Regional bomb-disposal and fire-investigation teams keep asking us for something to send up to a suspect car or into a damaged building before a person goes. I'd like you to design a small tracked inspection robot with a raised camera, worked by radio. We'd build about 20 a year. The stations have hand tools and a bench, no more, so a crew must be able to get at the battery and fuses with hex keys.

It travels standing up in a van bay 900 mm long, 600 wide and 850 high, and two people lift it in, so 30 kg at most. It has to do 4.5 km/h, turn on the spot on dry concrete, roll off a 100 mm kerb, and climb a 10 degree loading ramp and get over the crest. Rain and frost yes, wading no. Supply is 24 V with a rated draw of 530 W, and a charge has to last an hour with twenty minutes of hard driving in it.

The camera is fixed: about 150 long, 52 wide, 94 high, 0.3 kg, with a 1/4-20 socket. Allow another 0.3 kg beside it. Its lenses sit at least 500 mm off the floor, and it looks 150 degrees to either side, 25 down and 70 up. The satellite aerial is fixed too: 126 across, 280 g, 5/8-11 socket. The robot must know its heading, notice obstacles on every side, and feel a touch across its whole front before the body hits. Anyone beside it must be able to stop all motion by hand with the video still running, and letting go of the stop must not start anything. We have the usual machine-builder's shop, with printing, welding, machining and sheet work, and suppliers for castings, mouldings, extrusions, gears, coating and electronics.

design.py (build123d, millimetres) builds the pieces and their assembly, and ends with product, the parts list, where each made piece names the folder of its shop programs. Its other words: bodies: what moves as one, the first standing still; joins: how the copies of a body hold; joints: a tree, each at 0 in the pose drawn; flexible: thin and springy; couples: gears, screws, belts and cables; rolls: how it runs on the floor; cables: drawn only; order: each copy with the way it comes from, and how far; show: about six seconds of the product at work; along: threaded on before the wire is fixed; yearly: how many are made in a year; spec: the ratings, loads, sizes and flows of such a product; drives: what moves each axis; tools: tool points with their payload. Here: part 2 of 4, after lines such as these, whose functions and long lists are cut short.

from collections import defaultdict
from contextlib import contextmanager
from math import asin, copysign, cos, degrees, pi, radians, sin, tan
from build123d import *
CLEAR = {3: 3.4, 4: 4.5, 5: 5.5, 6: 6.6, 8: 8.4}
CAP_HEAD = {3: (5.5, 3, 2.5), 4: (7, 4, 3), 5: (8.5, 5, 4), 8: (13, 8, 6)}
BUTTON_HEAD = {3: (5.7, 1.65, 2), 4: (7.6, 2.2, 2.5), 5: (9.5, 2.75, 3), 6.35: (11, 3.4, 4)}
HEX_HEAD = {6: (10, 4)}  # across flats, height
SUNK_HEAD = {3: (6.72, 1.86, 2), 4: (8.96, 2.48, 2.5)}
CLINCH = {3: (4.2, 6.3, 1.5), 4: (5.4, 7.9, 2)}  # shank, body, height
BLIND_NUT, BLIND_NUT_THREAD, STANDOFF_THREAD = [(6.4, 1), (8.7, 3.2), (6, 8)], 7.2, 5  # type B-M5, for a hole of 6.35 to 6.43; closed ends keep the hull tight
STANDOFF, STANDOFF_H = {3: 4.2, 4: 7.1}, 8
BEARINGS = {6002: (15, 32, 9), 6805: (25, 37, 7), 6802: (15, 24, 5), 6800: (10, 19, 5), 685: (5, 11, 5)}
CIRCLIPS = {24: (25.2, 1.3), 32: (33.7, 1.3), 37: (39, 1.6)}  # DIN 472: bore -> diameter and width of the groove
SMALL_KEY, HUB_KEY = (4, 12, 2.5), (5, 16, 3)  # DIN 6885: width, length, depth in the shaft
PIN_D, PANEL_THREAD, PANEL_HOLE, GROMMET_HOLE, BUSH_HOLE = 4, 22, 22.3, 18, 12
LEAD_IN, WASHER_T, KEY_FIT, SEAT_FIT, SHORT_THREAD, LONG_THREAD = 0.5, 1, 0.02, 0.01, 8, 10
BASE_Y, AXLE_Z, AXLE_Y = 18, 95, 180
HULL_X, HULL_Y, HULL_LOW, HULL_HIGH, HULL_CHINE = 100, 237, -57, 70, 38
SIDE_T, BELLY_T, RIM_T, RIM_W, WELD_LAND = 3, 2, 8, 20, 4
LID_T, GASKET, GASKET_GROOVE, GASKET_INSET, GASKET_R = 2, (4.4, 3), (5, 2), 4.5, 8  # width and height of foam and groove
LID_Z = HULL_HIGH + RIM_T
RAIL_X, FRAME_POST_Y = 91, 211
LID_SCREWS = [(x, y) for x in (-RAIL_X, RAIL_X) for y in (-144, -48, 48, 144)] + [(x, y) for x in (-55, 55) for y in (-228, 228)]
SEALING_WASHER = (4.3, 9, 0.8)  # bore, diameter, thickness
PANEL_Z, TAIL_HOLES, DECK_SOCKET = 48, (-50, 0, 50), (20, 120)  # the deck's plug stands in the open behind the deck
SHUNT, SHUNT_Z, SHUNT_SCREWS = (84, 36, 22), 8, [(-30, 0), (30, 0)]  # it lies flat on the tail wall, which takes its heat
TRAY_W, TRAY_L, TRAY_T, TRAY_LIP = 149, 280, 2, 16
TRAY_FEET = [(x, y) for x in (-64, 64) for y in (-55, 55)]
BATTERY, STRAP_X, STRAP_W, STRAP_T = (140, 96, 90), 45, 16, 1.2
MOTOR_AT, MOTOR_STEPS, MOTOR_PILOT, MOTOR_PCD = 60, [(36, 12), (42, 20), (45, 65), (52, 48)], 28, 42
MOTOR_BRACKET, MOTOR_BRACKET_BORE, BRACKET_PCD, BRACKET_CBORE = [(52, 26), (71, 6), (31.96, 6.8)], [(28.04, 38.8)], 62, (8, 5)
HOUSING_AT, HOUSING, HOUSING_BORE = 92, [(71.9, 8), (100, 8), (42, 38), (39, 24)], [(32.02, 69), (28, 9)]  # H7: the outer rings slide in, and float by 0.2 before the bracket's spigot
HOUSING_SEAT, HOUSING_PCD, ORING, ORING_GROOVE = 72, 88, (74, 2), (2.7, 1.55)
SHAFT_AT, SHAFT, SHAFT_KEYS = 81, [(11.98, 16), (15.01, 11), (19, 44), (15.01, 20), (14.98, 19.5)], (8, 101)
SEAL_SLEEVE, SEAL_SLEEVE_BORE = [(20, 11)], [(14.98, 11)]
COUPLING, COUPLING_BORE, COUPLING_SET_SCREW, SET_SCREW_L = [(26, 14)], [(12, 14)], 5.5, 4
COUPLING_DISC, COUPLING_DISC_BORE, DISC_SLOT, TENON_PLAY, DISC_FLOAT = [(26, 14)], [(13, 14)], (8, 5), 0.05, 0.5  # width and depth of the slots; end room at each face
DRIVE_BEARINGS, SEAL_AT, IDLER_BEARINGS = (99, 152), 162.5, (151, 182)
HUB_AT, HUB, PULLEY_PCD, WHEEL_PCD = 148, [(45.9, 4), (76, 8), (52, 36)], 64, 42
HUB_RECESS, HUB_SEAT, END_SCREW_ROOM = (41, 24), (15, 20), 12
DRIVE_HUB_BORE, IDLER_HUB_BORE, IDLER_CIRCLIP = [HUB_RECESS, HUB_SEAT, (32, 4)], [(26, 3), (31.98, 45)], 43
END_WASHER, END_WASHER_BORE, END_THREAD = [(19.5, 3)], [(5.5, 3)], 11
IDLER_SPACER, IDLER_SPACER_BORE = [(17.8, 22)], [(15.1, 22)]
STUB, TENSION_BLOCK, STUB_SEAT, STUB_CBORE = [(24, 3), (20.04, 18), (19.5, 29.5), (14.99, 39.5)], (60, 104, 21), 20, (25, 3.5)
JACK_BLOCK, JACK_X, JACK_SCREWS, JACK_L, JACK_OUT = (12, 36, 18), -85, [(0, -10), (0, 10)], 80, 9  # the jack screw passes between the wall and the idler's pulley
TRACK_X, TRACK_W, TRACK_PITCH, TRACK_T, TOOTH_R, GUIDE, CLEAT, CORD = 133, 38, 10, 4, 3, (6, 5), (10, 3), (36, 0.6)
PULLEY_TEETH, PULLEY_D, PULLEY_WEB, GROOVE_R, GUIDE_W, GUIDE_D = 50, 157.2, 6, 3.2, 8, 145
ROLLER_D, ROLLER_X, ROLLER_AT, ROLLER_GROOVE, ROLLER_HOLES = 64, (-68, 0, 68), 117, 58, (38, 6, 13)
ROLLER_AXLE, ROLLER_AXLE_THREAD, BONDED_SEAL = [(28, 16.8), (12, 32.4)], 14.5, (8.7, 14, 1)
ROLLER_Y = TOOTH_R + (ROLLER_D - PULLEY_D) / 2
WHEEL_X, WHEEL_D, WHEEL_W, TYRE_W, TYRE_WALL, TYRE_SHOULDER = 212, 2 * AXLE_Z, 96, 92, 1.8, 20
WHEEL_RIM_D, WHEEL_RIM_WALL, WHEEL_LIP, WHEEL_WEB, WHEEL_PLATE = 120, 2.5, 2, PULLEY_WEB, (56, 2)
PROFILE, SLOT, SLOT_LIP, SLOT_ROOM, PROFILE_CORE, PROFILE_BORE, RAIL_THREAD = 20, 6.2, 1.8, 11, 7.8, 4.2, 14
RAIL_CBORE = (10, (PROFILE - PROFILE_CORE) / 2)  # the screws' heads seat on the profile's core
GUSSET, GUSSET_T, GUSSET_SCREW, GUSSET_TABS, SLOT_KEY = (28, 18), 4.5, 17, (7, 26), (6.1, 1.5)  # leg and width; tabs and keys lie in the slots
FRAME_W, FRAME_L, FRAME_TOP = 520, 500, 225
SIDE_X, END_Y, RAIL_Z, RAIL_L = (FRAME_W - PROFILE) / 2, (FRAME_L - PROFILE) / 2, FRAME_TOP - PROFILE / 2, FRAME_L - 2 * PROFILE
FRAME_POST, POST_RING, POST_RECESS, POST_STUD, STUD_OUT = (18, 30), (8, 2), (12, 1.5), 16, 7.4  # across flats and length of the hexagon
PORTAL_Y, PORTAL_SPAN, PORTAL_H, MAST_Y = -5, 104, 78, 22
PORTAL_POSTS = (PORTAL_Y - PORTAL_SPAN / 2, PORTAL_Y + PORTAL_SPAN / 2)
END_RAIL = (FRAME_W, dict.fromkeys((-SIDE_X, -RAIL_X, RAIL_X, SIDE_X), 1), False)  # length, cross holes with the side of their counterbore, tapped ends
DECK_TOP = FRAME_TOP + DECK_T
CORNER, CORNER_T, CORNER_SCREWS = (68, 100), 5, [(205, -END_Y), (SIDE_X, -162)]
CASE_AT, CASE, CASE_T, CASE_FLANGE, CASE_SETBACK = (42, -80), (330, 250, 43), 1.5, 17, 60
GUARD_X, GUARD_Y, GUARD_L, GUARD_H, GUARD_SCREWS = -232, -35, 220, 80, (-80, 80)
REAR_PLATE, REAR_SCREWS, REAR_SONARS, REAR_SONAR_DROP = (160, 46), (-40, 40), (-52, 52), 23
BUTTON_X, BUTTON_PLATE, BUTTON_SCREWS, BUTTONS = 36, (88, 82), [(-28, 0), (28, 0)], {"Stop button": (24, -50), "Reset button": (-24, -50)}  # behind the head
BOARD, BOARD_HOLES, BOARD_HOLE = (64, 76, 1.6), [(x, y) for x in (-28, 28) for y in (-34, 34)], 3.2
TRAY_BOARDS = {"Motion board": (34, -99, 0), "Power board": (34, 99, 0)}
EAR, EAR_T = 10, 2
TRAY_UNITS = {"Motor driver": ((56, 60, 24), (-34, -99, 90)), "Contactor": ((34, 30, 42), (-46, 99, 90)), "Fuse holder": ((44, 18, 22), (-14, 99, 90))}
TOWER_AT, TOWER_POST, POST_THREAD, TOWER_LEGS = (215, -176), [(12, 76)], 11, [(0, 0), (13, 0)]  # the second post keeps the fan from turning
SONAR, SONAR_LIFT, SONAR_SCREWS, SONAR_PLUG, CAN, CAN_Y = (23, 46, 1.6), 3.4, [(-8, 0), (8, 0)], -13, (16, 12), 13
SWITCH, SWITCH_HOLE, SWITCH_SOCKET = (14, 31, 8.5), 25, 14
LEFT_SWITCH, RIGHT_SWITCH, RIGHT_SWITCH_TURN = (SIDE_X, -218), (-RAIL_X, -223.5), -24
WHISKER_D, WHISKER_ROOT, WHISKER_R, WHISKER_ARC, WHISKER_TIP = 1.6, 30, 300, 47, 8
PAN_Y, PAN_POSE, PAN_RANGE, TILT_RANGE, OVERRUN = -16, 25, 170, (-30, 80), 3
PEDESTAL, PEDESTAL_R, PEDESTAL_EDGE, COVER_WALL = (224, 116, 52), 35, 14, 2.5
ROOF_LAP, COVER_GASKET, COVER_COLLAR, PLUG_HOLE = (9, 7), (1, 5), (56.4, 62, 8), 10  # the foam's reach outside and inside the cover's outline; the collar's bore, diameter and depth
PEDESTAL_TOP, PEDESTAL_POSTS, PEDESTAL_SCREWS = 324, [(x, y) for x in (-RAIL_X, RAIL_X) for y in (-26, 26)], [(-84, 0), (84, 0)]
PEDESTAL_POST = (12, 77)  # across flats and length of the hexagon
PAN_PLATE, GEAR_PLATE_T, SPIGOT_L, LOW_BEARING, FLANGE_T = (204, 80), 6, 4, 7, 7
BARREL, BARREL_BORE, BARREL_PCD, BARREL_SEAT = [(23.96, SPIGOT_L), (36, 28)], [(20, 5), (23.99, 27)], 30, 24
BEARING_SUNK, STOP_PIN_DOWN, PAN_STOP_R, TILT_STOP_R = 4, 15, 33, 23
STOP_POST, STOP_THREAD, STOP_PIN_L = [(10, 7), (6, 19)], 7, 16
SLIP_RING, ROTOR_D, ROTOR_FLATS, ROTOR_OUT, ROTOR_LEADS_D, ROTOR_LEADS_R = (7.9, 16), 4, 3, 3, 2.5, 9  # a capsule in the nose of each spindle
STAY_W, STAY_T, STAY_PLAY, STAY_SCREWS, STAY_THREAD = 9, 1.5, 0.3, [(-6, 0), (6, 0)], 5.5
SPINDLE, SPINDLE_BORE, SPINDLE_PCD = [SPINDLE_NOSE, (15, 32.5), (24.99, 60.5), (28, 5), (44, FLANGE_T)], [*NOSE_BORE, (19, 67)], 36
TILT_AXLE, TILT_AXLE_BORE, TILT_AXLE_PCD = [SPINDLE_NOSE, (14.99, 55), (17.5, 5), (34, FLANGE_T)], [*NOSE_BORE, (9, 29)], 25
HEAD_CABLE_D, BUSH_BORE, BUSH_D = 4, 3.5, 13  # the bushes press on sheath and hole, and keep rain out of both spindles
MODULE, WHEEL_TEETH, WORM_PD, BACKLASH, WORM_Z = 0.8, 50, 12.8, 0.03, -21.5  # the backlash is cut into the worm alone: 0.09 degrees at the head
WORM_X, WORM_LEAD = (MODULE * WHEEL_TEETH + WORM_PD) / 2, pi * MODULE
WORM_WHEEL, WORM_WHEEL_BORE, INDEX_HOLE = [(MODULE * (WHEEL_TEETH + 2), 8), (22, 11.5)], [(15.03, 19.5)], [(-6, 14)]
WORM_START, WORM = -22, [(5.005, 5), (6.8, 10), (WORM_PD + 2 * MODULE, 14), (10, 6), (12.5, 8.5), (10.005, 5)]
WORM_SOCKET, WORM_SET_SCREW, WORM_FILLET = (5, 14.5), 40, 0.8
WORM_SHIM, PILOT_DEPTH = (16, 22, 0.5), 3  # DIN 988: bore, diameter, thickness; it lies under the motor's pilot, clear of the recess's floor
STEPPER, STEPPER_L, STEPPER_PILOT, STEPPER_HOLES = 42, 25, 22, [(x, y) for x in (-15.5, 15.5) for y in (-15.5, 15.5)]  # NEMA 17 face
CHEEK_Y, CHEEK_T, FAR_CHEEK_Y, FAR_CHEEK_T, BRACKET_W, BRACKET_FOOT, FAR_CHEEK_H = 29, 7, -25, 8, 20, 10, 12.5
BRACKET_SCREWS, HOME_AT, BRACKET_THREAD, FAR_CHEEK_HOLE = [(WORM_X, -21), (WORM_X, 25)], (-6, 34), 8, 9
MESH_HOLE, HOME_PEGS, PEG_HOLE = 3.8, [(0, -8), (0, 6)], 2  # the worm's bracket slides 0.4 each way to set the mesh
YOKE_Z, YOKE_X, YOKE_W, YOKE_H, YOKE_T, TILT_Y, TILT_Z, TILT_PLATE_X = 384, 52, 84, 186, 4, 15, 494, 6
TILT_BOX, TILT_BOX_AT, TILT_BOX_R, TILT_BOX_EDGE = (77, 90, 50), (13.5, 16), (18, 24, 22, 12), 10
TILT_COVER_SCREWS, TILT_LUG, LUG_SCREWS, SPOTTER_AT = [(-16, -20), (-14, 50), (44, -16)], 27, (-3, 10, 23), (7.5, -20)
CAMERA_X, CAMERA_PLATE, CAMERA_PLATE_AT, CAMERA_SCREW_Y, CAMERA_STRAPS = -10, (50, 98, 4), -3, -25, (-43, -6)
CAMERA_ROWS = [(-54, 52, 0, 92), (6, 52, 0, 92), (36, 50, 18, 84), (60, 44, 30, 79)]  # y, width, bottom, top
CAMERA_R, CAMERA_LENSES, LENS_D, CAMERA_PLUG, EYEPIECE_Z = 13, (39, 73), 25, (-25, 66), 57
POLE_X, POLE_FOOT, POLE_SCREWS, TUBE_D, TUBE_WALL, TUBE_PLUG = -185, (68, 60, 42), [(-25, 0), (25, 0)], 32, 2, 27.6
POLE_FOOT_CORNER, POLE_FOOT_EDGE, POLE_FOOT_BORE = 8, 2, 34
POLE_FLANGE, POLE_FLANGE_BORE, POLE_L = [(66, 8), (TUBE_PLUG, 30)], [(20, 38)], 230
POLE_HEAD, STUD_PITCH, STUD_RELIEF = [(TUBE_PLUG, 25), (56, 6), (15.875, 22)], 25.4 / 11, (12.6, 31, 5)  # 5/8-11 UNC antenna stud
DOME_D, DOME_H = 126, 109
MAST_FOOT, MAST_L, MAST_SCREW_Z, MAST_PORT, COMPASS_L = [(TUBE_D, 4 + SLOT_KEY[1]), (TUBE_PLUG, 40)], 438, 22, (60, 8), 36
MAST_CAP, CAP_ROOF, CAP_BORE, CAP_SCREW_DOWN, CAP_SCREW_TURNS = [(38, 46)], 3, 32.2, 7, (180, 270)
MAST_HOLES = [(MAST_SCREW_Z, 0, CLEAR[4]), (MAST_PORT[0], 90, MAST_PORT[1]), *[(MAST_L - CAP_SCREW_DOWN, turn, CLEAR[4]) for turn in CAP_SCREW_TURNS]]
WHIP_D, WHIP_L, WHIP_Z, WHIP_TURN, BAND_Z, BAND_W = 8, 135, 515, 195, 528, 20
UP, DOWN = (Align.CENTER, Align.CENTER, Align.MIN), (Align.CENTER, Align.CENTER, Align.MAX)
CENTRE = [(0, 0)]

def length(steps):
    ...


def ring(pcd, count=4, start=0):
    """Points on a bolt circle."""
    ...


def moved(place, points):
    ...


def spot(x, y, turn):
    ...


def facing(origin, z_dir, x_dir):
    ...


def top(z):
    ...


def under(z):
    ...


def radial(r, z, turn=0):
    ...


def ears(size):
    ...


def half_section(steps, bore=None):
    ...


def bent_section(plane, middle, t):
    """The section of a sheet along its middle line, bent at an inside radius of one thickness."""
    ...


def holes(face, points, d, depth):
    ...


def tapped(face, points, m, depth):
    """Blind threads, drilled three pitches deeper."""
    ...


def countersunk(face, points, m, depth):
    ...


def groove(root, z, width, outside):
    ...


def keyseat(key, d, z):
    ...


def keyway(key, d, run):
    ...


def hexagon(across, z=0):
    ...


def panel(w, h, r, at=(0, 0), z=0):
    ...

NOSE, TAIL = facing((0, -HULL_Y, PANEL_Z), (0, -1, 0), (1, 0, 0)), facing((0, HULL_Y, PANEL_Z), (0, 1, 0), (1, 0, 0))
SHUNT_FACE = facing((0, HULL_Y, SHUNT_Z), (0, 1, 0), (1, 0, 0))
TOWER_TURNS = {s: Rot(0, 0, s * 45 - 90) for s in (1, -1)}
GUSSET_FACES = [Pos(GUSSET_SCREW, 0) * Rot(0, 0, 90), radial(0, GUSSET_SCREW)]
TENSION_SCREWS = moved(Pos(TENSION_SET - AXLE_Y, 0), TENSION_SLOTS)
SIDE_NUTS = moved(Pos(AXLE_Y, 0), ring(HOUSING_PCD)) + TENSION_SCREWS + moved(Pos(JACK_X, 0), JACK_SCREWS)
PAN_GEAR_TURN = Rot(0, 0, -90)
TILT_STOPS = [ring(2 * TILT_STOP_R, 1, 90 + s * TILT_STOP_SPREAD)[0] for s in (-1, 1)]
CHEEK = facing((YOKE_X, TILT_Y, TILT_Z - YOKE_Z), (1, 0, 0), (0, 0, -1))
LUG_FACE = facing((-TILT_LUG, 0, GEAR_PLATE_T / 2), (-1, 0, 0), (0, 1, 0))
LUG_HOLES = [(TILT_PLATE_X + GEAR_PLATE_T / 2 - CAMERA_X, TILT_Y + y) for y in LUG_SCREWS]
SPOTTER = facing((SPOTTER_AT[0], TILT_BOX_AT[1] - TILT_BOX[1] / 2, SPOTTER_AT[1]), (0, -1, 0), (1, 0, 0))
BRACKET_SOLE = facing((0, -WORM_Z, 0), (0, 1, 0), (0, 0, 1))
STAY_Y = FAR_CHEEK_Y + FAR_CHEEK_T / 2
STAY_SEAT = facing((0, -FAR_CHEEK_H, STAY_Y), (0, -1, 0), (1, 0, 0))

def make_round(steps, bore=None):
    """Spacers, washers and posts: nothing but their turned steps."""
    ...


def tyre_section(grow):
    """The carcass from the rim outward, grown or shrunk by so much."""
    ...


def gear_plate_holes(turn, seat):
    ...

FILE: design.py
def worm_gap(r):
    """The width of the worm's groove at a radius."""
    return WORM_LEAD / 2 + BACKLASH + 2 * (r - WORM_PD / 2) * tan(radians(20))


def make_worm():
    """Single start, right hand; its lead angle of 3.6 degrees holds the head without a brake."""
    root, over = WORM_PD / 2 - 1.25 * MODULE, WORM_PD / 2 + 1.25 * MODULE
    with BuildPart() as turn:
        with BuildSketch(Plane.XZ):
            Polygon((root, -worm_gap(root) / 2), (over, -worm_gap(over) / 2), (over, worm_gap(over) / 2), (root, worm_gap(root) / 2), align=None)
        sweep(path=Edge.make_helix(WORM_LEAD, WORM_LEAD, WORM_PD / 2), is_frenet=True)
    with BuildPart() as p:
        revolve(half_section(WORM), Axis.Z)
        fillet(p.edges().filter_by(GeomType.CIRCLE).sort_by_distance((WORM[1][0] / 2, 0, length(WORM[:2])))[0], WORM_FILLET)
        for k in range(-4, 4):
            with Locations(top(k * WORM_LEAD - WORM_START)):
                add(turn.part, mode=Mode.SUBTRACT)
        holes(top(length(WORM)), CENTRE, *WORM_SOCKET)
        holes(radial(WORM[4][0] / 2, WORM_SET_SCREW), CENTRE, 3, WORM[4][0] / 2)
    return p.part


def make_worm_wheel():
    pitch, width = MODULE * WHEEL_TEETH / 2, WORM_WHEEL[0][1]
    base, twist = pitch * cos(radians(20)), degrees(width * MODULE / WORM_PD / pitch)

    def flank(r, side):
        pressure = pi / 2 - asin(base / r)
        angle = pi * MODULE / 4 / pitch + tan(pressure) - pressure - tan(radians(20)) + radians(20)
        return r * cos(angle), side * r * sin(angle)

    radii = (pitch - 1.25 * MODULE, pitch, pitch + 1.25 * MODULE)
    with BuildPart() as gap:
        for z, turn in ((0, -twist / 2), (width, twist / 2)):
            with BuildSketch(Plane(top(z) * Rot(0, 0, turn))):
                with BuildLine():
                    for side in (-1, 1):
                        ThreePointArc(*[flank(r, side) for r in radii])
                    for r in radii[::2]:
                        Line(flank(r, -1), flank(r, 1))
                make_face()
        loft(ruled=True)
    with BuildPart() as p:
        revolve(half_section(WORM_WHEEL, WORM_WHEEL_BORE), Axis.Z)
        with PolarLocations(0, WHEEL_TEETH, 180 / WHEEL_TEETH):
            add(gap.part, mode=Mode.SUBTRACT)
        keyway(SMALL_KEY, *WORM_WHEEL_BORE[0])
        holes(top(width), INDEX_HOLE, 3, width)
    return p.part


def make_worm_bracket():
    """The worm's axis is z, the motor sits on top and the sole faces +y."""
    with BuildPart() as p:
        with Locations((0, -WORM_Z, CHEEK_Y)):
            Box(STEPPER, STEPPER / 2 - WORM_Z, CHEEK_T, align=(Align.CENTER, Align.MAX, Align.MAX))
            Box(BRACKET_W, BRACKET_FOOT, CHEEK_Y - FAR_CHEEK_Y, align=(Align.CENTER, Align.MAX, Align.MAX))
        with Locations((0, -WORM_Z, FAR_CHEEK_Y)):
            Box(BRACKET_W, FAR_CHEEK_H - WORM_Z, FAR_CHEEK_T, align=(Align.CENTER, Align.MAX, Align.MIN))
        holes(top(CHEEK_Y), CENTRE, STEPPER_PILOT + 0.1, PILOT_DEPTH)
        holes(top(CHEEK_Y), CENTRE, BEARINGS[6800][1] + SEAT_FIT, CHEEK_T)
        holes(top(CHEEK_Y), STEPPER_HOLES, CLEAR[3], CHEEK_T)
        holes(top(FAR_CHEEK_Y + FAR_CHEEK_T), CENTRE, BEARINGS[685][1] + SEAT_FIT, BEARINGS[685][2])
        holes(top(FAR_CHEEK_Y + FAR_CHEEK_T), CENTRE, FAR_CHEEK_HOLE, FAR_CHEEK_T)
        tapped(BRACKET_SOLE, [(y, 0) for _, y in BRACKET_SCREWS], 3, BRACKET_THREAD)
        tapped(STAY_SEAT, STAY_SCREWS, 3, STAY_THREAD)
    return p.part


def make_rotor_stay():
    """It reaches from the worm bracket to the spindle's axis; its fork holds the slip ring's rotor by the flats, and leaves it free sideways."""
    w, screws = STAY_W / 2, moved(Pos(WORM_X, STAY_Y), STAY_SCREWS)
    (near, y), (far, _) = screws
    with BuildPart() as p:
        with BuildSketch() as s:
            Polygon((-w, -w), (near - w, -w), (near - w, y - w), (far + w, y - w), (far + w, y + w), (near + w, y + w), (near + w, w), (-w, w), align=None)
            fillet(s.vertices().filter_by_position(Axis.X, STAY_W, 2 * far), 4)
            Rectangle(STAY_W, ROTOR_FLATS + STAY_PLAY, mode=Mode.SUBTRACT)
            fillet(s.vertices().filter_by_position(Axis.X, -STAY_W, STAY_W), 1)
        extrude(amount=STAY_T)
        holes(top(STAY_T), screws, CLEAR[3], STAY_T)
    return p.part


def make_stop_post():
    with BuildPart() as p:
        revolve(half_section(STOP_POST), Axis.Z)
        tapped(under(0), CENTRE, 4, STOP_THREAD)
    return p.part


def make_yoke():
    x = YOKE_X - YOKE_T / 2
    with BuildPart() as p:
        extrude(bent_section(Plane.XZ, [(-YOKE_X + 8, YOKE_T / 2), (x, YOKE_T / 2), (x, YOKE_H)], YOKE_T), YOKE_W / 2, both=True)
        fillet(p.edges().filter_by(Axis.X).group_by(Axis.Z)[-1], 14)
        fillet(p.edges().filter_by(Axis.Z).group_by(Axis.X)[0], 8)
        holes(top(YOKE_T), ring(SPINDLE_PCD, start=45), CLEAR[4], YOKE_T)
        holes(top(YOKE_T), CENTRE, BUSH_HOLE, YOKE_T)
        holes(top(YOKE_T), [(PAN_STOP_R, 0)], CLEAR[4], YOKE_T)
        holes(CHEEK, ring(TILT_AXLE_PCD, start=45), CLEAR[4], YOKE_T)
        holes(CHEEK, CENTRE, BUSH_HOLE, YOKE_T)
        holes(CHEEK, TILT_STOPS, CLEAR[4], YOKE_T)
        holes(CHEEK, TILT_COVER_SCREWS[::2], 7, YOKE_T)  # for the driver, to the tilt cover's screws
    return p.part


def tilt_outline(wall=0):
    with BuildSketch() as s:
        with Locations(TILT_BOX_AT):
            Rectangle(TILT_BOX[0] - 2 * wall, TILT_BOX[1] - 2 * wall)
        for corner, r in zip(sorted(map(tuple, s.vertices())), TILT_BOX_R):
            fillet(s.vertices().sort_by_distance(corner)[0], r - wall)
    return s.sketch


def make_tilt_plate():
    with BuildPart() as p:
        extrude(tilt_outline(), GEAR_PLATE_T)
        with Locations((-TILT_LUG, LUG_SCREWS[1])):
            Box(6, 40, GEAR_PLATE_T, align=(Align.MIN, Align.CENTER, Align.MIN))
        gear_plate_holes(Pos(), BARREL_SEAT)
        holes(top(GEAR_PLATE_T), ring(BARREL_PCD, start=45) + TILT_COVER_SCREWS, CLEAR[3], GEAR_PLATE_T)
        tapped(LUG_FACE, [(y, 0) for y in LUG_SCREWS], 3, SHORT_THREAD)
    return p.part


def tilt_body(wall):
    with BuildPart() as p:
        extrude(tilt_outline(wall), wall - TILT_BOX[2])
        fillet(p.edges().group_by(Axis.Z)[0], TILT_BOX_EDGE - wall)
    return p.part


def make_tilt_cover():
    with BuildPart() as p:
        add(tilt_body(0))
        add(tilt_body(COVER_WALL), mode=Mode.SUBTRACT)
        with Locations(*TILT_COVER_SCREWS):
            Cylinder(4.5, 12, align=DOWN)
        holes(top(0), TILT_COVER_SCREWS, 2.3, 10)
        holes(SPOTTER, CENTRE, 14.2, COVER_WALL)
    return p.part


def make_camera_plate():
    with BuildPart() as p:
        extrude(panel(*CAMERA_PLATE[:2], 4, (0, CAMERA_PLATE_AT)), CAMERA_PLATE[2])
        countersunk(top(CAMERA_PLATE[2]), LUG_HOLES, 3, CAMERA_PLATE[2])
        holes(top(CAMERA_PLATE[2]), [(0, CAMERA_SCREW_Y)], CLEAR[6], CAMERA_PLATE[2])  # for the 1/4-20 UNC tripod screw
    return p.part


# ---- Masts

def make_pole_foot():
    """The pole's two screws clamp through it into the rail, so it is metal and keeps their preload in the cold."""
    w, run, h = POLE_FOOT
    with BuildPart() as p:
        extrude(panel(w, run, POLE_FOOT_CORNER), h)
        chamfer(p.edges().group_by(Axis.Z)[-1], POLE_FOOT_EDGE)
        holes(top(h), POLE_SCREWS, CLEAR[5], h)
        holes(top(h), CENTRE, POLE_FOOT_BORE, h)
    return p.part


def make_pole_flange():
    with BuildPart() as p:
        revolve(half_section(POLE_FLANGE, POLE_FLANGE_BORE), Axis.Z)
        holes(under(0), POLE_SCREWS, CLEAR[5], POLE_FLANGE[0][1])
    return p.part


def make_pole():
    with BuildPart() as p:
        Cylinder(TUBE_D / 2, POLE_L, align=UP)
        holes(top(POLE_L), CENTRE, TUBE_D - 2 * TUBE_WALL, POLE_L)
    return p.part


def make_pole_head():
    with BuildPart() as p:
        revolve(half_section(POLE_HEAD), Axis.Z)
        groove(*STUD_RELIEF, POLE_HEAD[2][0])
    return p.part


def make_mast_foot():
    """Two keys on its underside lie in the portal bar's slot, and give the compass its heading."""
    with BuildPart() as p:
        revolve(half_section(MAST_FOOT), Axis.Z)
        with GridLocations(TUBE_D + SLOT_KEY[0], 0, 2, 1):
            Box(TUBE_D, TUBE_D, SLOT_KEY[1], align=UP, mode=Mode.SUBTRACT)
        holes(under(0), CENTRE, RAIL_CBORE[0], SLOT_KEY[1])
        tapped(under(0), CENTRE, 5, RAIL_THREAD)
        tapped(radial(MAST_FOOT[1][0] / 2, MAST_FOOT[0][1] + MAST_SCREW_Z), CENTRE, 4, LONG_THREAD)
    return p.part


def make_mast():
    with BuildPart() as p:
        Cylinder(TUBE_D / 2, MAST_L, align=UP)
        holes(top(MAST_L), CENTRE, TUBE_D - 2 * TUBE_WALL, MAST_L)
        for z, turn, d in MAST_HOLES:
            holes(radial(TUBE_D / 2, z, turn), CENTRE, d, 2 * TUBE_WALL)
    return p.part


def make_mast_cap():
    depth = length(MAST_CAP) - CAP_ROOF
    with BuildPart() as p:
        revolve(half_section(MAST_CAP), Axis.Z)
        holes(under(0), CENTRE, CAP_BORE, depth)
        for turn in CAP_SCREW_TURNS:
            holes(radial(MAST_CAP[0][0] / 2, depth - CAP_SCREW_DOWN, turn), CENTRE, CLEAR[4], 5)
    return p.part


# ---- Standard parts

def shank(d, run):
    with Locations(top(-run)):
        Cone(0.39 * d, d / 2, 0.12 * d, align=UP)
    Cylinder(d / 2, run - 0.12 * d, align=DOWN)


def make_cap_screw(m, run):
    d, h, key = CAP_HEAD[m]
    with BuildPart() as p:
        Cylinder(d / 2, h, align=UP)
        chamfer(p.edges().sort_by(Axis.Z)[-1], m / 10)
        shank(m, run)
        extrude(hexagon(key, h), -0.55 * h, mode=Mode.SUBTRACT)
    return p.part


def make_button_screw(m, run):
    d, h, key = BUTTON_HEAD[m]
    with BuildPart() as p:
        with BuildSketch(Plane.XZ):
            with BuildLine():
                Polyline((0.62 * key, h), (0, h), (0, 0), (d / 2, 0), (d / 2, 0.15 * h))
                ThreePointArc((d / 2, 0.15 * h), (0.45 * d, 0.4 * h), (0.62 * key, h))
            make_face()
        revolve(axis=Axis.Z)
        shank(m, run)
        extrude(hexagon(key, h), -0.6 * h, mode=Mode.SUBTRACT)
    return p.part


def make_sunk_screw(m, run):
    d, h, key = SUNK_HEAD[m]
    with BuildPart() as p:
        Cone(m / 2, d / 2, h, align=DOWN)
        shank(m, run)
        extrude(hexagon(key), -0.44 * m, mode=Mode.SUBTRACT)
    return p.part


def make_hex_screw(m, run):
    with BuildPart() as p:
        extrude(hexagon(HEX_HEAD[m][0]), HEX_HEAD[m][1])
        shank(m, run)
    return p.part


def make_set_screw(m, run):
    with BuildPart() as p:
        shank(m, run)
        extrude(hexagon(m / 2), -m / 2, mode=Mode.SUBTRACT)
    return p.part


def make_tapping_screw():
    with BuildPart() as p:
        Cylinder(2.8, 2.2, align=UP)
        fillet(p.edges().sort_by(Axis.Z)[-1], 1)
        shank(2.9, 13)
        with Locations(top(2.2), top(2.2) * Rot(0, 0, 90)):
            Box(3, 0.7, 1.3, align=DOWN, mode=Mode.SUBTRACT)
    return p.part


def make_nut(m, across, h):
    with BuildPart() as p:
        extrude(hexagon(across), h)
        holes(top(h), CENTRE, m, h)
    return p.part


def make_sleeve(bore, d, h):
    with BuildPart() as p:
        Cylinder(d / 2, h, align=UP)
        holes(top(h), CENTRE, bore, h)
    return p.part


def make_clinch_nut(m):
    neck, d, h = CLINCH[m]
    with BuildPart() as p:
        Cylinder(d / 2, h, align=UP)
        Cylinder(neck / 2, 0.9, align=DOWN)
        holes(top(h), CENTRE, m, h + 1)
    return p.part


def make_blind_nut():
    with BuildPart() as p:
        revolve(top(-BLIND_NUT[0][1]) * half_section(BLIND_NUT), Axis.Z)
        holes(under(-BLIND_NUT[0][1]), CENTRE, 5, BLIND_NUT_THREAD)
    return p.part


def make_blind_standoff():
    with BuildPart() as p:
        Cylinder(STANDOFF[4] / 2, STANDOFF_H, align=UP)
        holes(top(STANDOFF_H), CENTRE, 4, STANDOFF_THREAD)
    return p.part


def make_rail_cap():
    # It covers the sawn end at each corner of the frame
    with BuildPart() as p:
        extrude(panel(PROFILE, PROFILE, 1.5), 2.5)
        fillet(p.edges().group_by(Axis.Z)[-1], 1)
        shank(PROFILE_BORE + 0.08, 6)
    return p.part


def make_slot_nut():
    """Its origin lies in the rail's face; it slides along y, and its sprung ball bears on the slot's floor and keeps it where it is set."""
    half = [(2.9, -0.4), (2.9, -SLOT_LIP), (5.2, -SLOT_LIP), (5.2, -3.3), (3.3, -5.2)]
    with BuildPart() as p:
        with BuildSketch(Plane.XZ):
            Polygon(*[(-x, z) for x, z in half], *half[::-1], align=None)
        extrude(amount=6, both=True)
        holes(top(0), CENTRE, 5, 6)
        with Locations((0, 4.3, 1.25 - RAIL_CBORE[1])):
            Sphere(1.25)
    return p.part


def make_corner_bracket():
    """Its legs lie on z = 0 and x = 0, with tabs that key it into both slots."""
    leg, w = GUSSET
    with BuildPart() as p:
        with BuildSketch(Plane.XZ):
            Polygon((0, 0), (leg, 0), (leg, GUSSET_T), (GUSSET_T, leg), (0, leg), align=None)
        extrude(amount=w / 2, both=True)
        with Locations((GUSSET_T, 0, GUSSET_T)):
            Box(leg, w - 5, leg, align=(Align.MIN, Align.CENTER, Align.MIN), mode=Mode.SUBTRACT)
        with Locations(*[place for d in GUSSET_TABS for place in (spot(d, 0, 90), radial(0, d))]):
            Box(SLOT_KEY[0], 3, SLOT_KEY[1], align=DOWN)
        for face in GUSSET_FACES:
            holes(face * top(GUSSET_T), CENTRE, CLEAR[5], GUSSET_T)
    return p.part


def make_bearing_ring(size, outer):
    bore, d, w = BEARINGS[size]
    split = bore + 0.32 * (d - bore)
    with BuildPart() as p:
        Cylinder((d if outer else split) / 2, w, align=UP)
        holes(top(w), CENTRE, split + 0.1 if outer else bore, w)
        chamfer(p.edges().filter_by(GeomType.CIRCLE).group_by(SortBy.RADIUS)[-1 if outer else 0], 0.3 if outer else 0.2)
    return p.part


def make_circlip(bore):
    """The two in the head have no lugs, as the spindles' shoulders turn inside them."""
    with BuildPart() as p:
        with BuildSketch():
            Circle(CIRCLIPS[bore][0] / 2)
            Circle(bore / 2 - 1.8, mode=Mode.SUBTRACT)
            Rectangle(bore, 6, align=(Align.MIN, Align.CENTER), mode=Mode.SUBTRACT)
        extrude(amount=CIRCLIPS[bore][1] - 0.1)
    return p.part


def make_key(key):
    """Its origin lies on the shaft's surface."""
    with BuildPart() as p:
        with BuildSketch(Plane.XY.offset(-key[2])):
            SlotOverall(key[1], key[0], rotation=90)
        extrude(amount=key[0])
    return p.part


def make_o_ring(bore, cord):
    with BuildPart() as p:
        Torus((bore + cord) / 2, cord / 2)
    return p.part


def make_seal(section):
    with BuildPart() as p:
        with BuildSketch(Plane.XZ):
            Polygon(*section, align=None)
        revolve(axis=Axis.Z)
    return p.part


def make_lip_seal():
    return make_seal([(12.8, 0), (14, 0), (14, 7), (10.5, 7), (10.5, 3), (9.9, 1.5), (10.7, 0.5), (11.7, 0.5), (11.7, 5.5), (12.8, 5.5)])


def make_v_ring():
    """It grips the spindle's flange; its lip is drawn as far into the turret's top as it is bent back."""
    return make_seal([(21.5, 2.5), (25.8, -0.9), (26.8, -0.5), (24, 2.8), (26.5, 2.8), (25.5, 7), (21.5, 7)])

def make_grommet():
    # Its membrane, pierced for each cable, grips the sheath; it is drawn open
    r = GROMMET_HOLE / 2
    return make_seal([(r - 2, -CASE_T - 2), (r, -CASE_T - 2), (r + 0.7, -CASE_T), (r, -CASE_T), (r, 0), (r + 2.5, 0), (r + 1.5, 2), (r - 2, 2)])


def make_blanking_plug():
    r = PLUG_HOLE / 2 + 0.2
    return make_seal([(0, -COVER_WALL - 2), (r - 0.6, -COVER_WALL - 2), (r + 0.4, -COVER_WALL), (r, -COVER_WALL), (r, 0), (r + 1.3, 0), (r + 0.8, 1), (0, 1)])


def make_cable_bush():
    r, bore = BUSH_D / 2, BUSH_BORE / 2
    return make_seal([(bore, -YOKE_T), (r - 1, -YOKE_T), (r, 1.5 - YOKE_T), (r, 0), (r + 1.2, 0), (r + 0.7, 1.5), (bore + 1, 1.5), (bore, 0.5)])


# ---- Bought units

def make_gearmotor():
    """Encoder, brake, motor and planetary gearbox in a row; the mounting face is z = 0."""
    with BuildPart() as p:
        revolve(top(-length(MOTOR_STEPS)) * half_section([*MOTOR_STEPS, (MOTOR_PILOT, 3)]), Axis.Z)
        holes(top(3), CENTRE, 12.05, 18)
        holes(top(0), ring(MOTOR_PCD), 4, 10)
    return p.part


def make_gearmotor_shaft():
    with BuildPart() as p:
        revolve(top(-15) * half_section([(11.98, 35)]), Axis.Z)
        keyseat(SMALL_KEY, COUPLING_BORE[0][0], 12)
    return p.part


def make_stepper():
    with BuildPart() as p:
        Box(STEPPER, STEPPER, STEPPER_L, align=DOWN)
        chamfer(p.edges().filter_by(Axis.Z), 4)
        Cylinder(STEPPER_PILOT / 2, 2, align=UP)
        holes(top(2), CENTRE, 16, 1.5)
        holes(top(2), CENTRE, 5.05, 20)
        holes(top(0), STEPPER_HOLES, 3, 4.5)
    return p.part


def make_stepper_shaft():
    with BuildPart() as p:
        revolve(top(-18) * half_section([(4.98, 34)]), Axis.Z)
        with Locations((2, 0, 4)):
            Box(1, 5, 12, align=(Align.MIN, Align.CENTER, Align.MIN), mode=Mode.SUBTRACT)
    return p.part


def make_slip_ring():
    """The capsule's case; its rotor stands out at z = 0, and its own leads leave at the other end."""
    with BuildPart() as p:
        revolve(half_section([SLIP_RING]), Axis.Z)
        holes(under(0), CENTRE, ROTOR_D + 0.05, 12)
    return p.part


def make_slip_ring_rotor():
    with BuildPart() as p:
        with Locations(top(-ROTOR_OUT)):
            Cylinder(ROTOR_D / 2, ROTOR_OUT + 12, align=UP)
        with GridLocations(0, ROTOR_FLATS + ROTOR_D, 1, 2):
            Box(ROTOR_D, ROTOR_D, ROTOR_OUT, align=DOWN, mode=Mode.SUBTRACT)
    return p.part


def make_home_switch():
    """A reflective sensor that reaches over the worm wheel; its origin is its screw hole, and two pegs clock it."""
    with BuildPart() as p:
        with BuildSketch(Plane.YZ):
            Polygon((8, 0), (-10, 0), (-10, -10), (-22, -10), (-22, -15.5), (-4, -15.5), (-4, -2), (8, -2), align=None)
        extrude(amount=4, both=True)
        with Locations(*HOME_PEGS):
            Cylinder(PEG_HOLE / 2 - KEY_FIT, 3, align=UP)
        holes(top(0), CENTRE, CLEAR[3], 2)
    return p.part


def make_unit(size, fins=0):
    """A cased module with two ears."""
    w, run, h = size
    with BuildPart() as p:
        extrude(panel(w, run, 2), h)
        extrude(panel(w + 2 * EAR, min(run - 4, 30), 2), EAR_T)
        holes(top(EAR_T), ears(size), CLEAR[3], EAR_T)
        if fins:
            with Locations(top(h)):
                with GridLocations(6, 0, fins, 1):
                    Box(3, run - 24, 6, align=DOWN, mode=Mode.SUBTRACT)
    return p.part


def make_shunt_regulator():
    with BuildPart() as p:
        extrude(panel(*SHUNT[:2], 2), -SHUNT[2])
        holes(top(0), SHUNT_SCREWS, 4, LONG_THREAD)
    return p.part


def make_battery():
    with BuildPart() as p:
        Box(*BATTERY, align=UP)
        fillet(p.edges().filter_by(Axis.X).group_by(Axis.Z)[-1], 4)
    return p.part


def make_strap(w, h, top_r, low_r):
    """A closed band round a section w wide and h high that stands on y = 0."""
    with BuildPart() as p:
        for grow, mode in ((STRAP_T, Mode.ADD), (0, Mode.SUBTRACT)):
            with BuildSketch() as s:
                with Locations((0, h / 2)):
                    Rectangle(w + 2 * grow, h + 2 * grow)
                fillet(s.vertices().group_by(Axis.Y)[-1], top_r + grow)
                fillet(s.vertices().group_by(Axis.Y)[0], low_r + grow)
            extrude(amount=STRAP_W / 2, both=True, mode=mode)
    return p.part


def make_panel_unit(behind, front, socket=None):
    """A round unit with an M22 x 1 barrel; the panel's face is z = 0."""
    with BuildPart() as p:
        revolve(top(-behind) * half_section([(20, behind - 12), (PANEL_THREAD, 12), *front]), Axis.Z)
        if socket:
            holes(top(length(front)), CENTRE, *socket)
    return p.part


def make_nose_camera():
    with BuildPart() as p:
        add(make_panel_unit(26, [(38, 6)], (18, 3)))
        with Locations(*[(x, y, 5) for x, y in ring(28, 10)]):
            Sphere(2.5)
    return p.part


def make_tyre_foam():
    with BuildPart() as p:
        revolve(tyre_section(-TYRE_WALL), Axis.Z)
    return p.part


def make_sensor_board(housing=None):
    with BuildPart() as p:
        extrude(panel(*SONAR[:2], 1, z=SONAR_LIFT), SONAR[2])
        with Locations(*SONAR_SCREWS):
            Cylinder(3, SONAR_LIFT, align=UP)
        with Locations((0, SONAR_PLUG, SONAR_LIFT)):
            Box(9, 4, 9, align=DOWN)
        if housing:
            extrude(panel(*housing[:2], 2, z=SONAR_LIFT), housing[2])
            holes(top(SONAR_LIFT + housing[2]), [(0, -10), (0, 10)], 7, 1)
        holes(top(SONAR_LIFT + SONAR[2]), SONAR_SCREWS, 3.2, SONAR_LIFT + SONAR[2])
    return p.part


def make_transducer():
    with BuildPart() as p:
        revolve(half_section([CAN]), Axis.Z)
        holes(top(CAN[1]), CENTRE, CAN[0] - 3, 3)
    return p.part


def make_whisker_switch():
    with BuildPart() as p:
        extrude(panel(*SWITCH[:2], 2, (0, SWITCH[1] / 2)), SWITCH[2])
        holes(top(SWITCH[2]), [(0, SWITCH_HOLE)], CLEAR[5], SWITCH[2])
        holes(radial(0, SWITCH[2] / 2, -90), CENTRE, WHISKER_D, SWITCH_SOCKET)
    return p.part


def make_whisker_tip():
    with BuildPart() as p:
        Sphere(5)
        holes(top(5), CENTRE, WHISKER_D, 5)
    return p.part


def make_camera():
    with BuildPart() as p:
        for y, w, low, high in CAMERA_ROWS:
            with BuildSketch(Plane.XZ.offset(-y)):
                with Locations((0, (low + high) / 2)):
                    RectangleRounded(w, high - low, CAMERA_R)
        loft(ruled=True)
        chamfer(p.faces().sort_by(Axis.Y)[0].edges(), 2)
        holes(radial(-CAMERA_ROWS[0][0], 0, -90), [(0, z) for z in CAMERA_LENSES], LENS_D, 4)
        holes(Pos(0, CAMERA_SCREW_Y) * under(0), CENTRE, 6.35, 8)  # 1/4-20 UNC tripod socket
    return p.part


def make_camera_grip():
    """The rubber armour over and under the camera's tail, with the eyepiece."""
    body = make_camera()
    with BuildPart() as p:
        with BuildSketch(Plane.YZ) as s:
            Polygon((4, 2), (22, 3), (34, 12), (54, 13), (64, 36), (64, 78), (50, 92), (4, 94), align=None)
            fillet(s.vertices().filter_by_position(Axis.X, 10, 70), 9)
        extrude(amount=23, both=True)
        fillet([e for e in p.edges() if abs(e.center().X) > 22 and e.center().Y > 5], 6)
        with Locations(radial(60, EYEPIECE_Z, 90)):
            add(make_round([(34, 13), (39, 20)]))
        holes(radial(93, EYEPIECE_Z, 90), CENTRE, 26, 5)
        add(body, mode=Mode.SUBTRACT)
    return p.part


def make_spotter_camera():
    with BuildPart() as p:
        revolve(top(-6) * half_section([(14, 6), (20, 3)]), Axis.Z)
        holes(top(3), CENTRE, 12, 1)
    return p.part


def make_antenna():
    r = DOME_D / 2
    with BuildPart() as p:
        with BuildSketch(Plane.XZ):
            with BuildLine():
                Polyline((0, DOME_H), (0, 0), (19, 0), (21, 16))
                ThreePointArc((21, 16), (29, 34), (45, 45))
                ThreePointArc((45, 45), (57, 51), (r - 1, 61))
                Polyline((r - 1, 61), (r - 1, 66), (r - 2.5, 66), (r - 2.5, 68), (r, 68), (r, 73))
                ThreePointArc((r, 73), (r - 4, 85), (r - 14, 94))
                TangentArc((0, DOME_H), (r - 14, 94), tangent=(1, 0))
            make_face()
        revolve(axis=Axis.Z)
        holes(under(0), CENTRE, POLE_HEAD[2][0], 26)  # 5/8-11 UNC
    return p.part


def make_compass():
    with BuildPart() as p:
        Cylinder(TUBE_PLUG / 2, COMPASS_L, align=DOWN)
        for turn in CAP_SCREW_TURNS:
            holes(radial(TUBE_D / 2, -CAP_SCREW_DOWN, turn), CENTRE, 4, 10)
    return p.part


def make_mast_band():
    with BuildPart() as p:
        for grow, mode in ((STRAP_T, Mode.ADD), (0, Mode.SUBTRACT)):
            big, small, apart = TUBE_D / 2 + grow, WHIP_D / 2 + grow, (TUBE_D + WHIP_D) / 2
            lean = asin((big - small) / apart)
            with BuildSketch():
                Circle(big)
                with Locations((apart, 0)):
                    Circle(small)
                Polygon(*[(x + r * sin(lean), s * r * cos(lean)) for x, r, s in ((0, big, -1), (apart, small, -1), (apart, small, 1), (0, big, 1))], align=None)
            extrude(amount=BAND_W, mode=mode)
    return p.part


# ---- Places of all copies, in the order in which they go together
# Screws and nuts in metal are set with medium thread locker; it is not listed as a join

places, bodies, joins, order, cables = defaultdict(list), {"hull": []}, [], [], []
benches = [order]
OUT, IN, ALONG_X, ALONG_Y = (0, 0, 1), (0, 0, -1), (1, 0, 0), (0, 1, 0)

HULL = Pos(0, BASE_Y, AXLE_Z)
SIDES = {name: HULL * Rot(0, 0, turn) * radial(0, 0) for name, turn in (("left", 0), ("right", 180))}
TRAY = HULL * top(HULL_LOW + STANDOFF_H + TRAY_T)
DECK, CASE_PLACE = top(DECK_TOP), Pos(*CASE_AT, DECK_TOP)
PAN_GEAR = Pos(0, PAN_Y, DECK_TOP + PEDESTAL_POST[1]) * PAN_GEAR_TURN
HEAD = Pos(0, PAN_Y) * Rot(0, 0, PAN_POSE)
YOKE = HEAD * top(YOKE_Z)
TILT_GEAR = HEAD * facing((TILT_PLATE_X, TILT_Y, TILT_Z), (1, 0, 0), (0, 0, -1))
WORM_PLACE = facing((WORM_X, 0, WORM_Z), (0, 1, 0), (-1, 0, 0))
CAMERA = HEAD * Pos(CAMERA_X, 0, TILT_Z + TILT_LUG + CAMERA_PLATE[2])
CAMERA_SOCKET = CAMERA * radial(CAMERA_ROWS[0][1] / 2, 0) * Pos(*CAMERA_PLUG)
TOWERS = {s: Pos(s * TOWER_AT[0], TOWER_AT[1], FRAME_TOP + CORNER_T + length(TOWER_POST)) * turn for s, turn in TOWER_TURNS.items()}
LID_TOP, BUTTON_FACE = top(AXLE_Z + LID_Z + LID_T), Pos(BUTTON_X, END_Y, FRAME_TOP + CORNER_T)
REAR = facing((0, FRAME_L / 2, RAIL_Z), (0, 1, 0), (-1, 0, 0))
POLE = Pos(POLE_X, END_Y, FRAME_TOP + POLE_FOOT[2] + POLE_FLANGE[0][1])
MAST = Pos(SIDE_X, MAST_Y, FRAME_TOP + PORTAL_H + PROFILE + MAST_FOOT[0][1] - SLOT_KEY[1])
WHIP = Pos(SIDE_X, MAST_Y) * Rot(0, 0, WHIP_TURN)
SWITCHES = [Pos(*LEFT_SWITCH) * Pos(0, -SWITCH_HOLE, FRAME_TOP + CORNER_T), spot(*RIGHT_SWITCH, RIGHT_SWITCH_TURN) * Pos(0, -SWITCH_HOLE, DECK_TOP)]


def point(place):
    return [round(v, 3) for v in place.position]


def heading(place, way=OUT):
    return [round(v, 6) for v in (place * Pos(*way)).position - place.position]


def at(face, points):
    return [face * Pos(*p) for p in points]


def copy(piece, place, body="hull", **held):
    """Names one more copy; held gives its joins, as press="Hub-1"."""
    places[piece].append(place)
    name = f"{piece}-{len(places[piece])}"
    bodies.setdefault(body, []).append(name)
    joins.extend([name, other, kind] for kind, other in held.items())
    return name


def step(names, place, way=OUT, travel=40):
    if isinstance(way, str):
        how = {"in_place": way}
    else:
        how = {"path": [heading(place, move) for move in way]} if isinstance(way, list) else {"from": heading(place, way), "travel": travel}
    benches[-1].append({"put": names, **(how if benches[-1] else {})})


def put(piece, where, way=OUT, travel=40, body="hull", **held):
    """Fits one copy, or several side by side; way is where they come from, in their own frame."""
    where = where if isinstance(where, list) else [where]
    names = [copy(piece, place, body, **held) for place in where]
    step(names, where[0], way, travel)
    return names[0]


@contextmanager
def group(name, place, way=OUT, travel=60):
    benches.append([])
    yield
    steps = benches.pop()
    benches[-1].append({"group": name, "steps": steps})
    step(["@" + name], place, way, travel)


def bearing(size, place, way, travel, shaft, shaft_body, housing, housing_body):
    """A greased ball bearing, sealed on both sides (2RS). Without a shaft or a housing to be pressed to, that ring is a slide fit and is held endwise."""
    inner = copy(f"Inner ring {size}", place, shaft_body, **({"press": shaft} if shaft else {}))
    outer = copy(f"Outer ring {size}", place, housing_body, **({"press": housing} if housing else {}))
    step([inner, outer], place, way, travel)


def fit_hull():
    """TIG fillets all round; the nuts and standoffs are pressed in after coating."""
    belly = put("Hull belly", HULL)
    walls = [put("Hull side", side * top(HULL_X - SIDE_T), weld=belly) for side in SIDES.values()]
    rim = put("Hull rim", HULL * top(HULL_HIGH), weld=belly)
    for wall, side in zip(walls, SIDES.values()):
        joins.append([rim, wall, "weld"])
        for s in (1, -1):
            nuts = [side * Pos(x, y) * under(HULL_X - SIDE_T) for x, y in SIDE_NUTS if s * x > 0]
            put("Blind nut M5", nuts, [(0, 0, 30), (-s * 30, 0, 0), (0, -140, 0)], press=wall)
    put("Blind standoff M4", at(HULL * top(HULL_LOW), TRAY_FEET), IN, press=belly)


def fit_coupling_hub(place, body):
    put("Coupling", place, body=body)
    put("Set screw M3x4", place * radial(COUPLING_BORE[0][0] / 2 + SMALL_KEY[0] - SMALL_KEY[2] + SET_SCREW_L, COUPLING_SET_SCREW), body=body)


def fit_drive(name, side, n):
    axle, body, shaft, housing = side * Pos(AXLE_Y, 0), f"{name} drive", f"Drive shaft-{n}", f"Bearing housing-{n}"
    shoulder, apart, crossed = SHAFT_AT + SHAFT[0][1], length(COUPLING) + DISC_FLOAT - DISC_SLOT[1], axle * Rot(0, 0, -90)
    with group(f"{name} cartridge", axle, travel=200):
        put("Bearing housing", axle * top(HOUSING_AT))
        with group(f"{name} shaft", axle, IN, 110):
            put("Drive shaft", axle * top(SHAFT_AT), body=body)
            for z, way in zip(DRIVE_BEARINGS, (IN, OUT)):
                bearing(6002, axle * top(z), way, 70, shaft, body, None, "hull")
            put("Seal sleeve", axle * top(HUB_AT + HUB_RECESS[1] - length(SEAL_SLEEVE)), travel=60, body=body, press=shaft)
            put("Key 4x12", axle * radial(6, SHAFT_AT + SHAFT_KEYS[0]), body=body, press=shaft)
            fit_coupling_hub(axle * under(shoulder), body)
        put("Lip seal", axle * top(SEAL_AT), travel=60, press=housing)
        put("Key 5x16", axle * radial(HUB_SEAT[0] / 2, SHAFT_AT + SHAFT_KEYS[1]), body=body, press=shaft)
        put("Coupling disc", axle * under(shoulder - apart), body=body)
        with group(f"{name} motor", axle, IN):
            step([copy("Gearmotor", axle * top(MOTOR_AT)), copy("Gearmotor shaft", crossed * top(MOTOR_AT), body)], axle)
            put("Key 4x12", crossed * radial(6, MOTOR_AT + 12), body=body, press=f"Gearmotor shaft-{n}")
            fit_coupling_hub(crossed * top(shoulder - 2 * apart - length(COUPLING_DISC)), body)
            put("Motor bracket", axle * top(MOTOR_AT))
            put("Cap screw M4x35", at(axle * top(HOUSING_AT - BRACKET_CBORE[1]), ring(MOTOR_PCD)), travel=50)
        put("Cap screw M4x14", at(axle * under(MOTOR_AT + MOTOR_BRACKET[0][1]), ring(BRACKET_PCD, start=45)))
        put("O-ring", axle * top(HULL_X + ORING_GROOVE[1] / 2), IN, 200)
    put("Cap screw M5x16", at(axle * top(HULL_X + HOUSING[1][1]), ring(HOUSING_PCD)))


def fit_tensioner(name, side):
    axle = side * Pos(-AXLE_Y, 0)
    with group(f"{name} stub", axle):
        block = put("Tension block", axle * top(HULL_X))
        put("Stub axle", axle * top(HULL_X + STUB_CBORE[1] - STUB[0][1]), IN, 100, press=block)
    put("Washer M5", at(side * top(HULL_X + TENSION_BLOCK[2]), TENSION_SCREWS))
    put("Cap screw M5x30", at(side * top(HULL_X + TENSION_BLOCK[2] + WASHER_T), TENSION_SCREWS))
    jack = side * top(HULL_X + JACK_OUT)
    with group(f"{name} jack", side):
        put("Jack block", side * Pos(JACK_X, 0, HULL_X))
        put("Thin nut M6", jack * radial(JACK_X + JACK_BLOCK[0] / 2, 0))
        put("Hex screw M6x80", jack * radial(TENSION_BLOCK[0] / 2 - AXLE_Y + JACK_L, 0), travel=JACK_L + 10)
    put("Cap screw M5x25", at(side * Pos(JACK_X, 0, HULL_X + JACK_BLOCK[2]), JACK_SCREWS))


def fit_rollers(name, side):
    for k, x in enumerate(ROLLER_X, 1):
        axle = side * Pos(x, ROLLER_Y)
        end = axle * top(HULL_X + length(ROLLER_AXLE))
        put("Roller axle", axle * top(HULL_X))
        put("Bonded seal", axle * under(HULL_X - SIDE_T), travel=15)
        put("Cap screw M8x16", axle * under(HULL_X - SIDE_T - BONDED_SEAL[2]), [(0, 0, 35), (0, -140, 0)])
        put("Roller", axle * top(ROLLER_AT), body=f"{name} roller {k}")
        put("End washer", end)
        put("Cap screw M5x12", end * top(length(END_WASHER)))


def fit_track(name, side):
    ends = {f"{name} drive": side * Pos(AXLE_Y, 0), f"{name} idler": side * Pos(-AXLE_Y, 0)}
    for body, axle in ends.items():
        with group(f"{body} hub", axle, travel=80):
            if body.endswith("drive"):
                put("Drive hub", axle * top(HUB_AT), body=body)
                seat, turning = HUB_AT + length(DRIVE_HUB_BORE[:2]), body
            else:
                shell = put("Idler hub", axle * top(HUB_AT), body=body)
                bearing(6002, axle * top(IDLER_BEARINGS[0]), OUT, 60, None, "hull", shell, body)
                put("Idler spacer", axle * top(IDLER_BEARINGS[1] - length(IDLER_SPACER)))
                bearing(6002, axle * top(IDLER_BEARINGS[1]), OUT, 60, None, "hull", shell, body)
                seat, turning = HUB_AT + IDLER_CIRCLIP, "hull"
                put("Circlip 32", axle * top(seat), body=body, snap=shell)
            pulley = put("Pulley", axle * top(TRACK_X - TRACK_W / 2), IN, body=body)
            web = axle * under(TRACK_X + TRACK_W / 2 - PULLEY_WEB)
            put("Compression limiter", at(web * top(-PULLEY_WEB), ring(PULLEY_PCD, start=45)), body=body, press=pulley)
            put("Washer M5", at(web, ring(PULLEY_PCD, start=45)), body=body)
            put("Cap screw M5x16", at(web * top(WASHER_T), ring(PULLEY_PCD, start=45)), body=body)
        put("End washer", axle * top(seat), body=turning)
        put("Cap screw M5x12", axle * top(seat + length(END_WASHER)), body=turning)
    # The endless track is rolled onto the turning pulleys with the idler slackened by 10
    with group(f"{name} track", side, "wound"):
        cord = put("Track cord", side * top(TRACK_X))
        put("Track", side * top(TRACK_X), "poured", overmould=cord)  # pressed round its cord in the mould
    for body, axle in ends.items():
        with group(f"{body} wheel", axle):
            rim = put("Wheel rim", axle * top(WHEEL_X), body=body)
            put("Compression limiter", at(axle * top(HUB_AT + length(HUB)), ring(WHEEL_PCD)), travel=80, body=body, press=rim)
            # Insert and tyre are stretched over the rim's lip
            put("Tyre foam", axle * top(WHEEL_X), travel=100, body=body)
            put("Tyre", axle * top(WHEEL_X), travel=100, body=body, glue=rim)
        face = axle * top(HUB_AT + length(HUB) + WHEEL_WEB)
        put("Wheel plate", face, travel=70, body=body)
        put("Cap screw M5x16", at(face * top(WHEEL_PLATE[1]), ring(WHEEL_PCD)), travel=80, body=body)


def press_fixings(sheet, face, t, boards, units):
    put("Standoff M3", [p for where in boards.values() for p in at(face * spot(*where) * top(-t), BOARD_HOLES)], IN, press=sheet)
    put("Clinch nut M3", [p for size, where in units.values() for p in at(face * spot(*where) * under(-t), ears(size))], press=sheet)


def fit_electronics(face, t, boards, units):
    for piece, where in boards.items():
        put(piece, face * spot(*where) * top(STANDOFF_H - t))
        put("Button screw M3x6", at(face * spot(*where) * top(STANDOFF_H - t + BOARD[2]), BOARD_HOLES))
    for piece, (size, where) in units.items():
        put(piece, face * spot(*where))
        put("Button screw M3x6", at(face * spot(*where) * top(EAR_T), ears(size)))


def fit_panel_unit(piece, face, t):
    put(piece, face, travel=50)
    put("Panel nut", face * under(-t))


def fill_hull():
    step([copy("Nose camera", HULL * NOSE), copy("Nose lens", HULL * NOSE * top(3))], HULL * NOSE)
    put("Panel nut", HULL * NOSE * under(-BELLY_T))
    for piece, face in zip(("Main switch", "Breather", "Charge socket"), at(HULL * TAIL, [(x, 0) for x in TAIL_HOLES])):
        fit_panel_unit(piece, face, BELLY_T)
    put("Shunt regulator", HULL * SHUNT_FACE * top(-BELLY_T), [(0, 0, -40), (0, -120, 0)])
    put("Sealing washer M4", at(HULL * SHUNT_FACE, SHUNT_SCREWS))
    put("Button screw M4x10", at(HULL * SHUNT_FACE * top(SEALING_WASHER[2]), SHUNT_SCREWS))
    with group("tray", TRAY, travel=140):
        press_fixings(put("Tray", TRAY * top(-TRAY_T)), TRAY, TRAY_T, TRAY_BOARDS, TRAY_UNITS)
        fit_electronics(TRAY, TRAY_T, TRAY_BOARDS, TRAY_UNITS)
        battery = put("Battery", TRAY)
        put("Battery strap", [TRAY * radial(x, -TRAY_T) for x in (-STRAP_X, STRAP_X)], "threaded", tie=battery)
    put("Button screw M4x6", at(TRAY, TRAY_FEET))


def close_hull():
    put("Lid gasket", HULL * top(LID_Z - GASKET_GROOVE[1]))
    with group("lid", HULL):
        put("Hull lid", HULL * top(LID_Z))
        fit_panel_unit("Deck connector", LID_TOP * Pos(*DECK_SOCKET), LID_T)
    put("Sealing washer M4", at(HULL * top(LID_Z + LID_T), LID_SCREWS))
    put("Button screw M4x10", at(HULL * top(LID_Z + LID_T + SEALING_WASHER[2]), LID_SCREWS))


def fit_frame():
    """The slot nuts slide into each rail before the rear end rail closes the slots. Plates key the front corners, brackets the rear ones and the portal's feet."""
    level, across, sunk = top(FRAME_TOP), Rot(0, 0, 90), top(-RAIL_CBORE[1])
    lengthwise = lambda x, y=0, z=RAIL_Z, up=-1: facing((x, y, z), (0, 1, 0), (0, 0, up))
    nuts = {x: [p for p in moved(Pos(0, PAN_Y), PEDESTAL_POSTS) if p[0] == x] for x in (-RAIL_X, RAIL_X)}
    nuts[-RAIL_X].append(RIGHT_SWITCH)
    nuts |= {SIDE_X: [LEFT_SWITCH, CORNER_SCREWS[1]], -SIDE_X: [(-SIDE_X, CORNER_SCREWS[1][1])] + [(-SIDE_X, GUARD_Y + y) for y in GUARD_SCREWS]}
    corners = {s: facing((s * (SIDE_X - PROFILE / 2), RAIL_L / 2, RAIL_Z), (-s, 0, 0), (0, -1, 0)) for s in (1, -1)}
    knees = {y: spot(SIDE_X, y + s * PROFILE / 2, s * 90) * level for y, s in zip(PORTAL_POSTS, (1, -1))}
    sole, back = GUSSET_FACES
    slide = lambda faces, way, travel: step([copy("Slot nut", face) for face in faces], Pos(), way, travel)
    with group("frame", level):
        put("End rail", facing((0, -END_Y, RAIL_Z), (1, 0, 0), (0, -1, 0)))
        for s in (1, -1):
            put("Slot nut", level * Pos(s * CORNER_SCREWS[0][0], -END_Y) * across, (0, -s, 0), 70)
        for x, points in nuts.items():
            put("Side rail" if abs(x) == SIDE_X else "Deck rail", lengthwise(x))
            put("Slot nut", at(level, points), ALONG_Y, RAIL_L)
        slide([place * sole for place in (*corners.values(), *knees.values())], ALONG_Y, RAIL_L)
        put("End rail", facing((0, END_Y, RAIL_Z), (1, 0, 0), (0, 1, 0)), ALONG_X)
        put("Slot nut", [level * Pos(BUTTON_X + x, END_Y) * across for x, _ in BUTTON_SCREWS], ALONG_Y, 340)
        put("Slot nut", [level * Pos(POLE_X + x, END_Y) * across for x, _ in POLE_SCREWS], ALONG_Y, 120)
        put("Slot nut", [REAR * Pos(x, 0) * across for x in REAR_SCREWS], ALONG_Y, 320)
        for s, corner in corners.items():
            slide([corner * back], (s, 0, 0), 50)
        for turn in (90, -90):
            put("Button screw M5x25", at(radial(FRAME_L / 2, RAIL_Z, turn) * sunk, [(x, 0) for x in END_RAIL[1]]))
        for corner in corners.values():
            put("Corner bracket", corner, [(20, 0, 20), (0, 30, 0)])
            for face in GUSSET_FACES:
                put("Button screw M5x10", corner * face * top(GUSSET_T))
        for n, y in enumerate((-END_Y, END_Y), 1):
            for turn in (0, 180):
                put("Rail cap", Pos(0, y) * radial(FRAME_W / 2, RAIL_Z, turn), press=f"End rail-{n}")
        feet = [(SIDE_X, y) for y in PORTAL_POSTS]
        for n, (y, knee) in enumerate(knees.items(), 1):
            with group(f"portal leg {n}", level):
                put("Portal post", level * Pos(SIDE_X, y, PORTAL_H / 2))
                slide([knee * back], IN, 30)
                put("Corner bracket", knee, ALONG_X)
                put("Button screw M5x10", knee * back * top(GUSSET_T))
            put("Button screw M5x10", knee * sole * top(GUSSET_T))
        put("Button screw M5x25", [p * under(-PROFILE) * sunk for p in at(level, feet)])
        with group("portal bar", level):
            put("Portal bar", lengthwise(SIDE_X, PORTAL_Y, RAIL_Z + PORTAL_H + PROFILE, 1))
            put("Mast foot", MAST * top(-MAST_FOOT[0][1]))
            put("Button screw M5x25", level * Pos(SIDE_X, MAST_Y) * under(PORTAL_H) * sunk)
        put("Button screw M5x25", at(level * top(PORTAL_H + PROFILE) * sunk, feet))


def fit_posts(piece, feet, ring=None):
    """Each post gets its stud on the bench, and is screwed down by its hexagon."""
    for n, foot in enumerate(feet, 1):
        with group(f"{piece.lower()} {n}", foot):
            put(piece, foot)
            put("Set screw M5x16", foot * under(-STUD_OUT))
            if ring:
                put(ring, foot * top(POST_RECESS[1] / 2), IN)
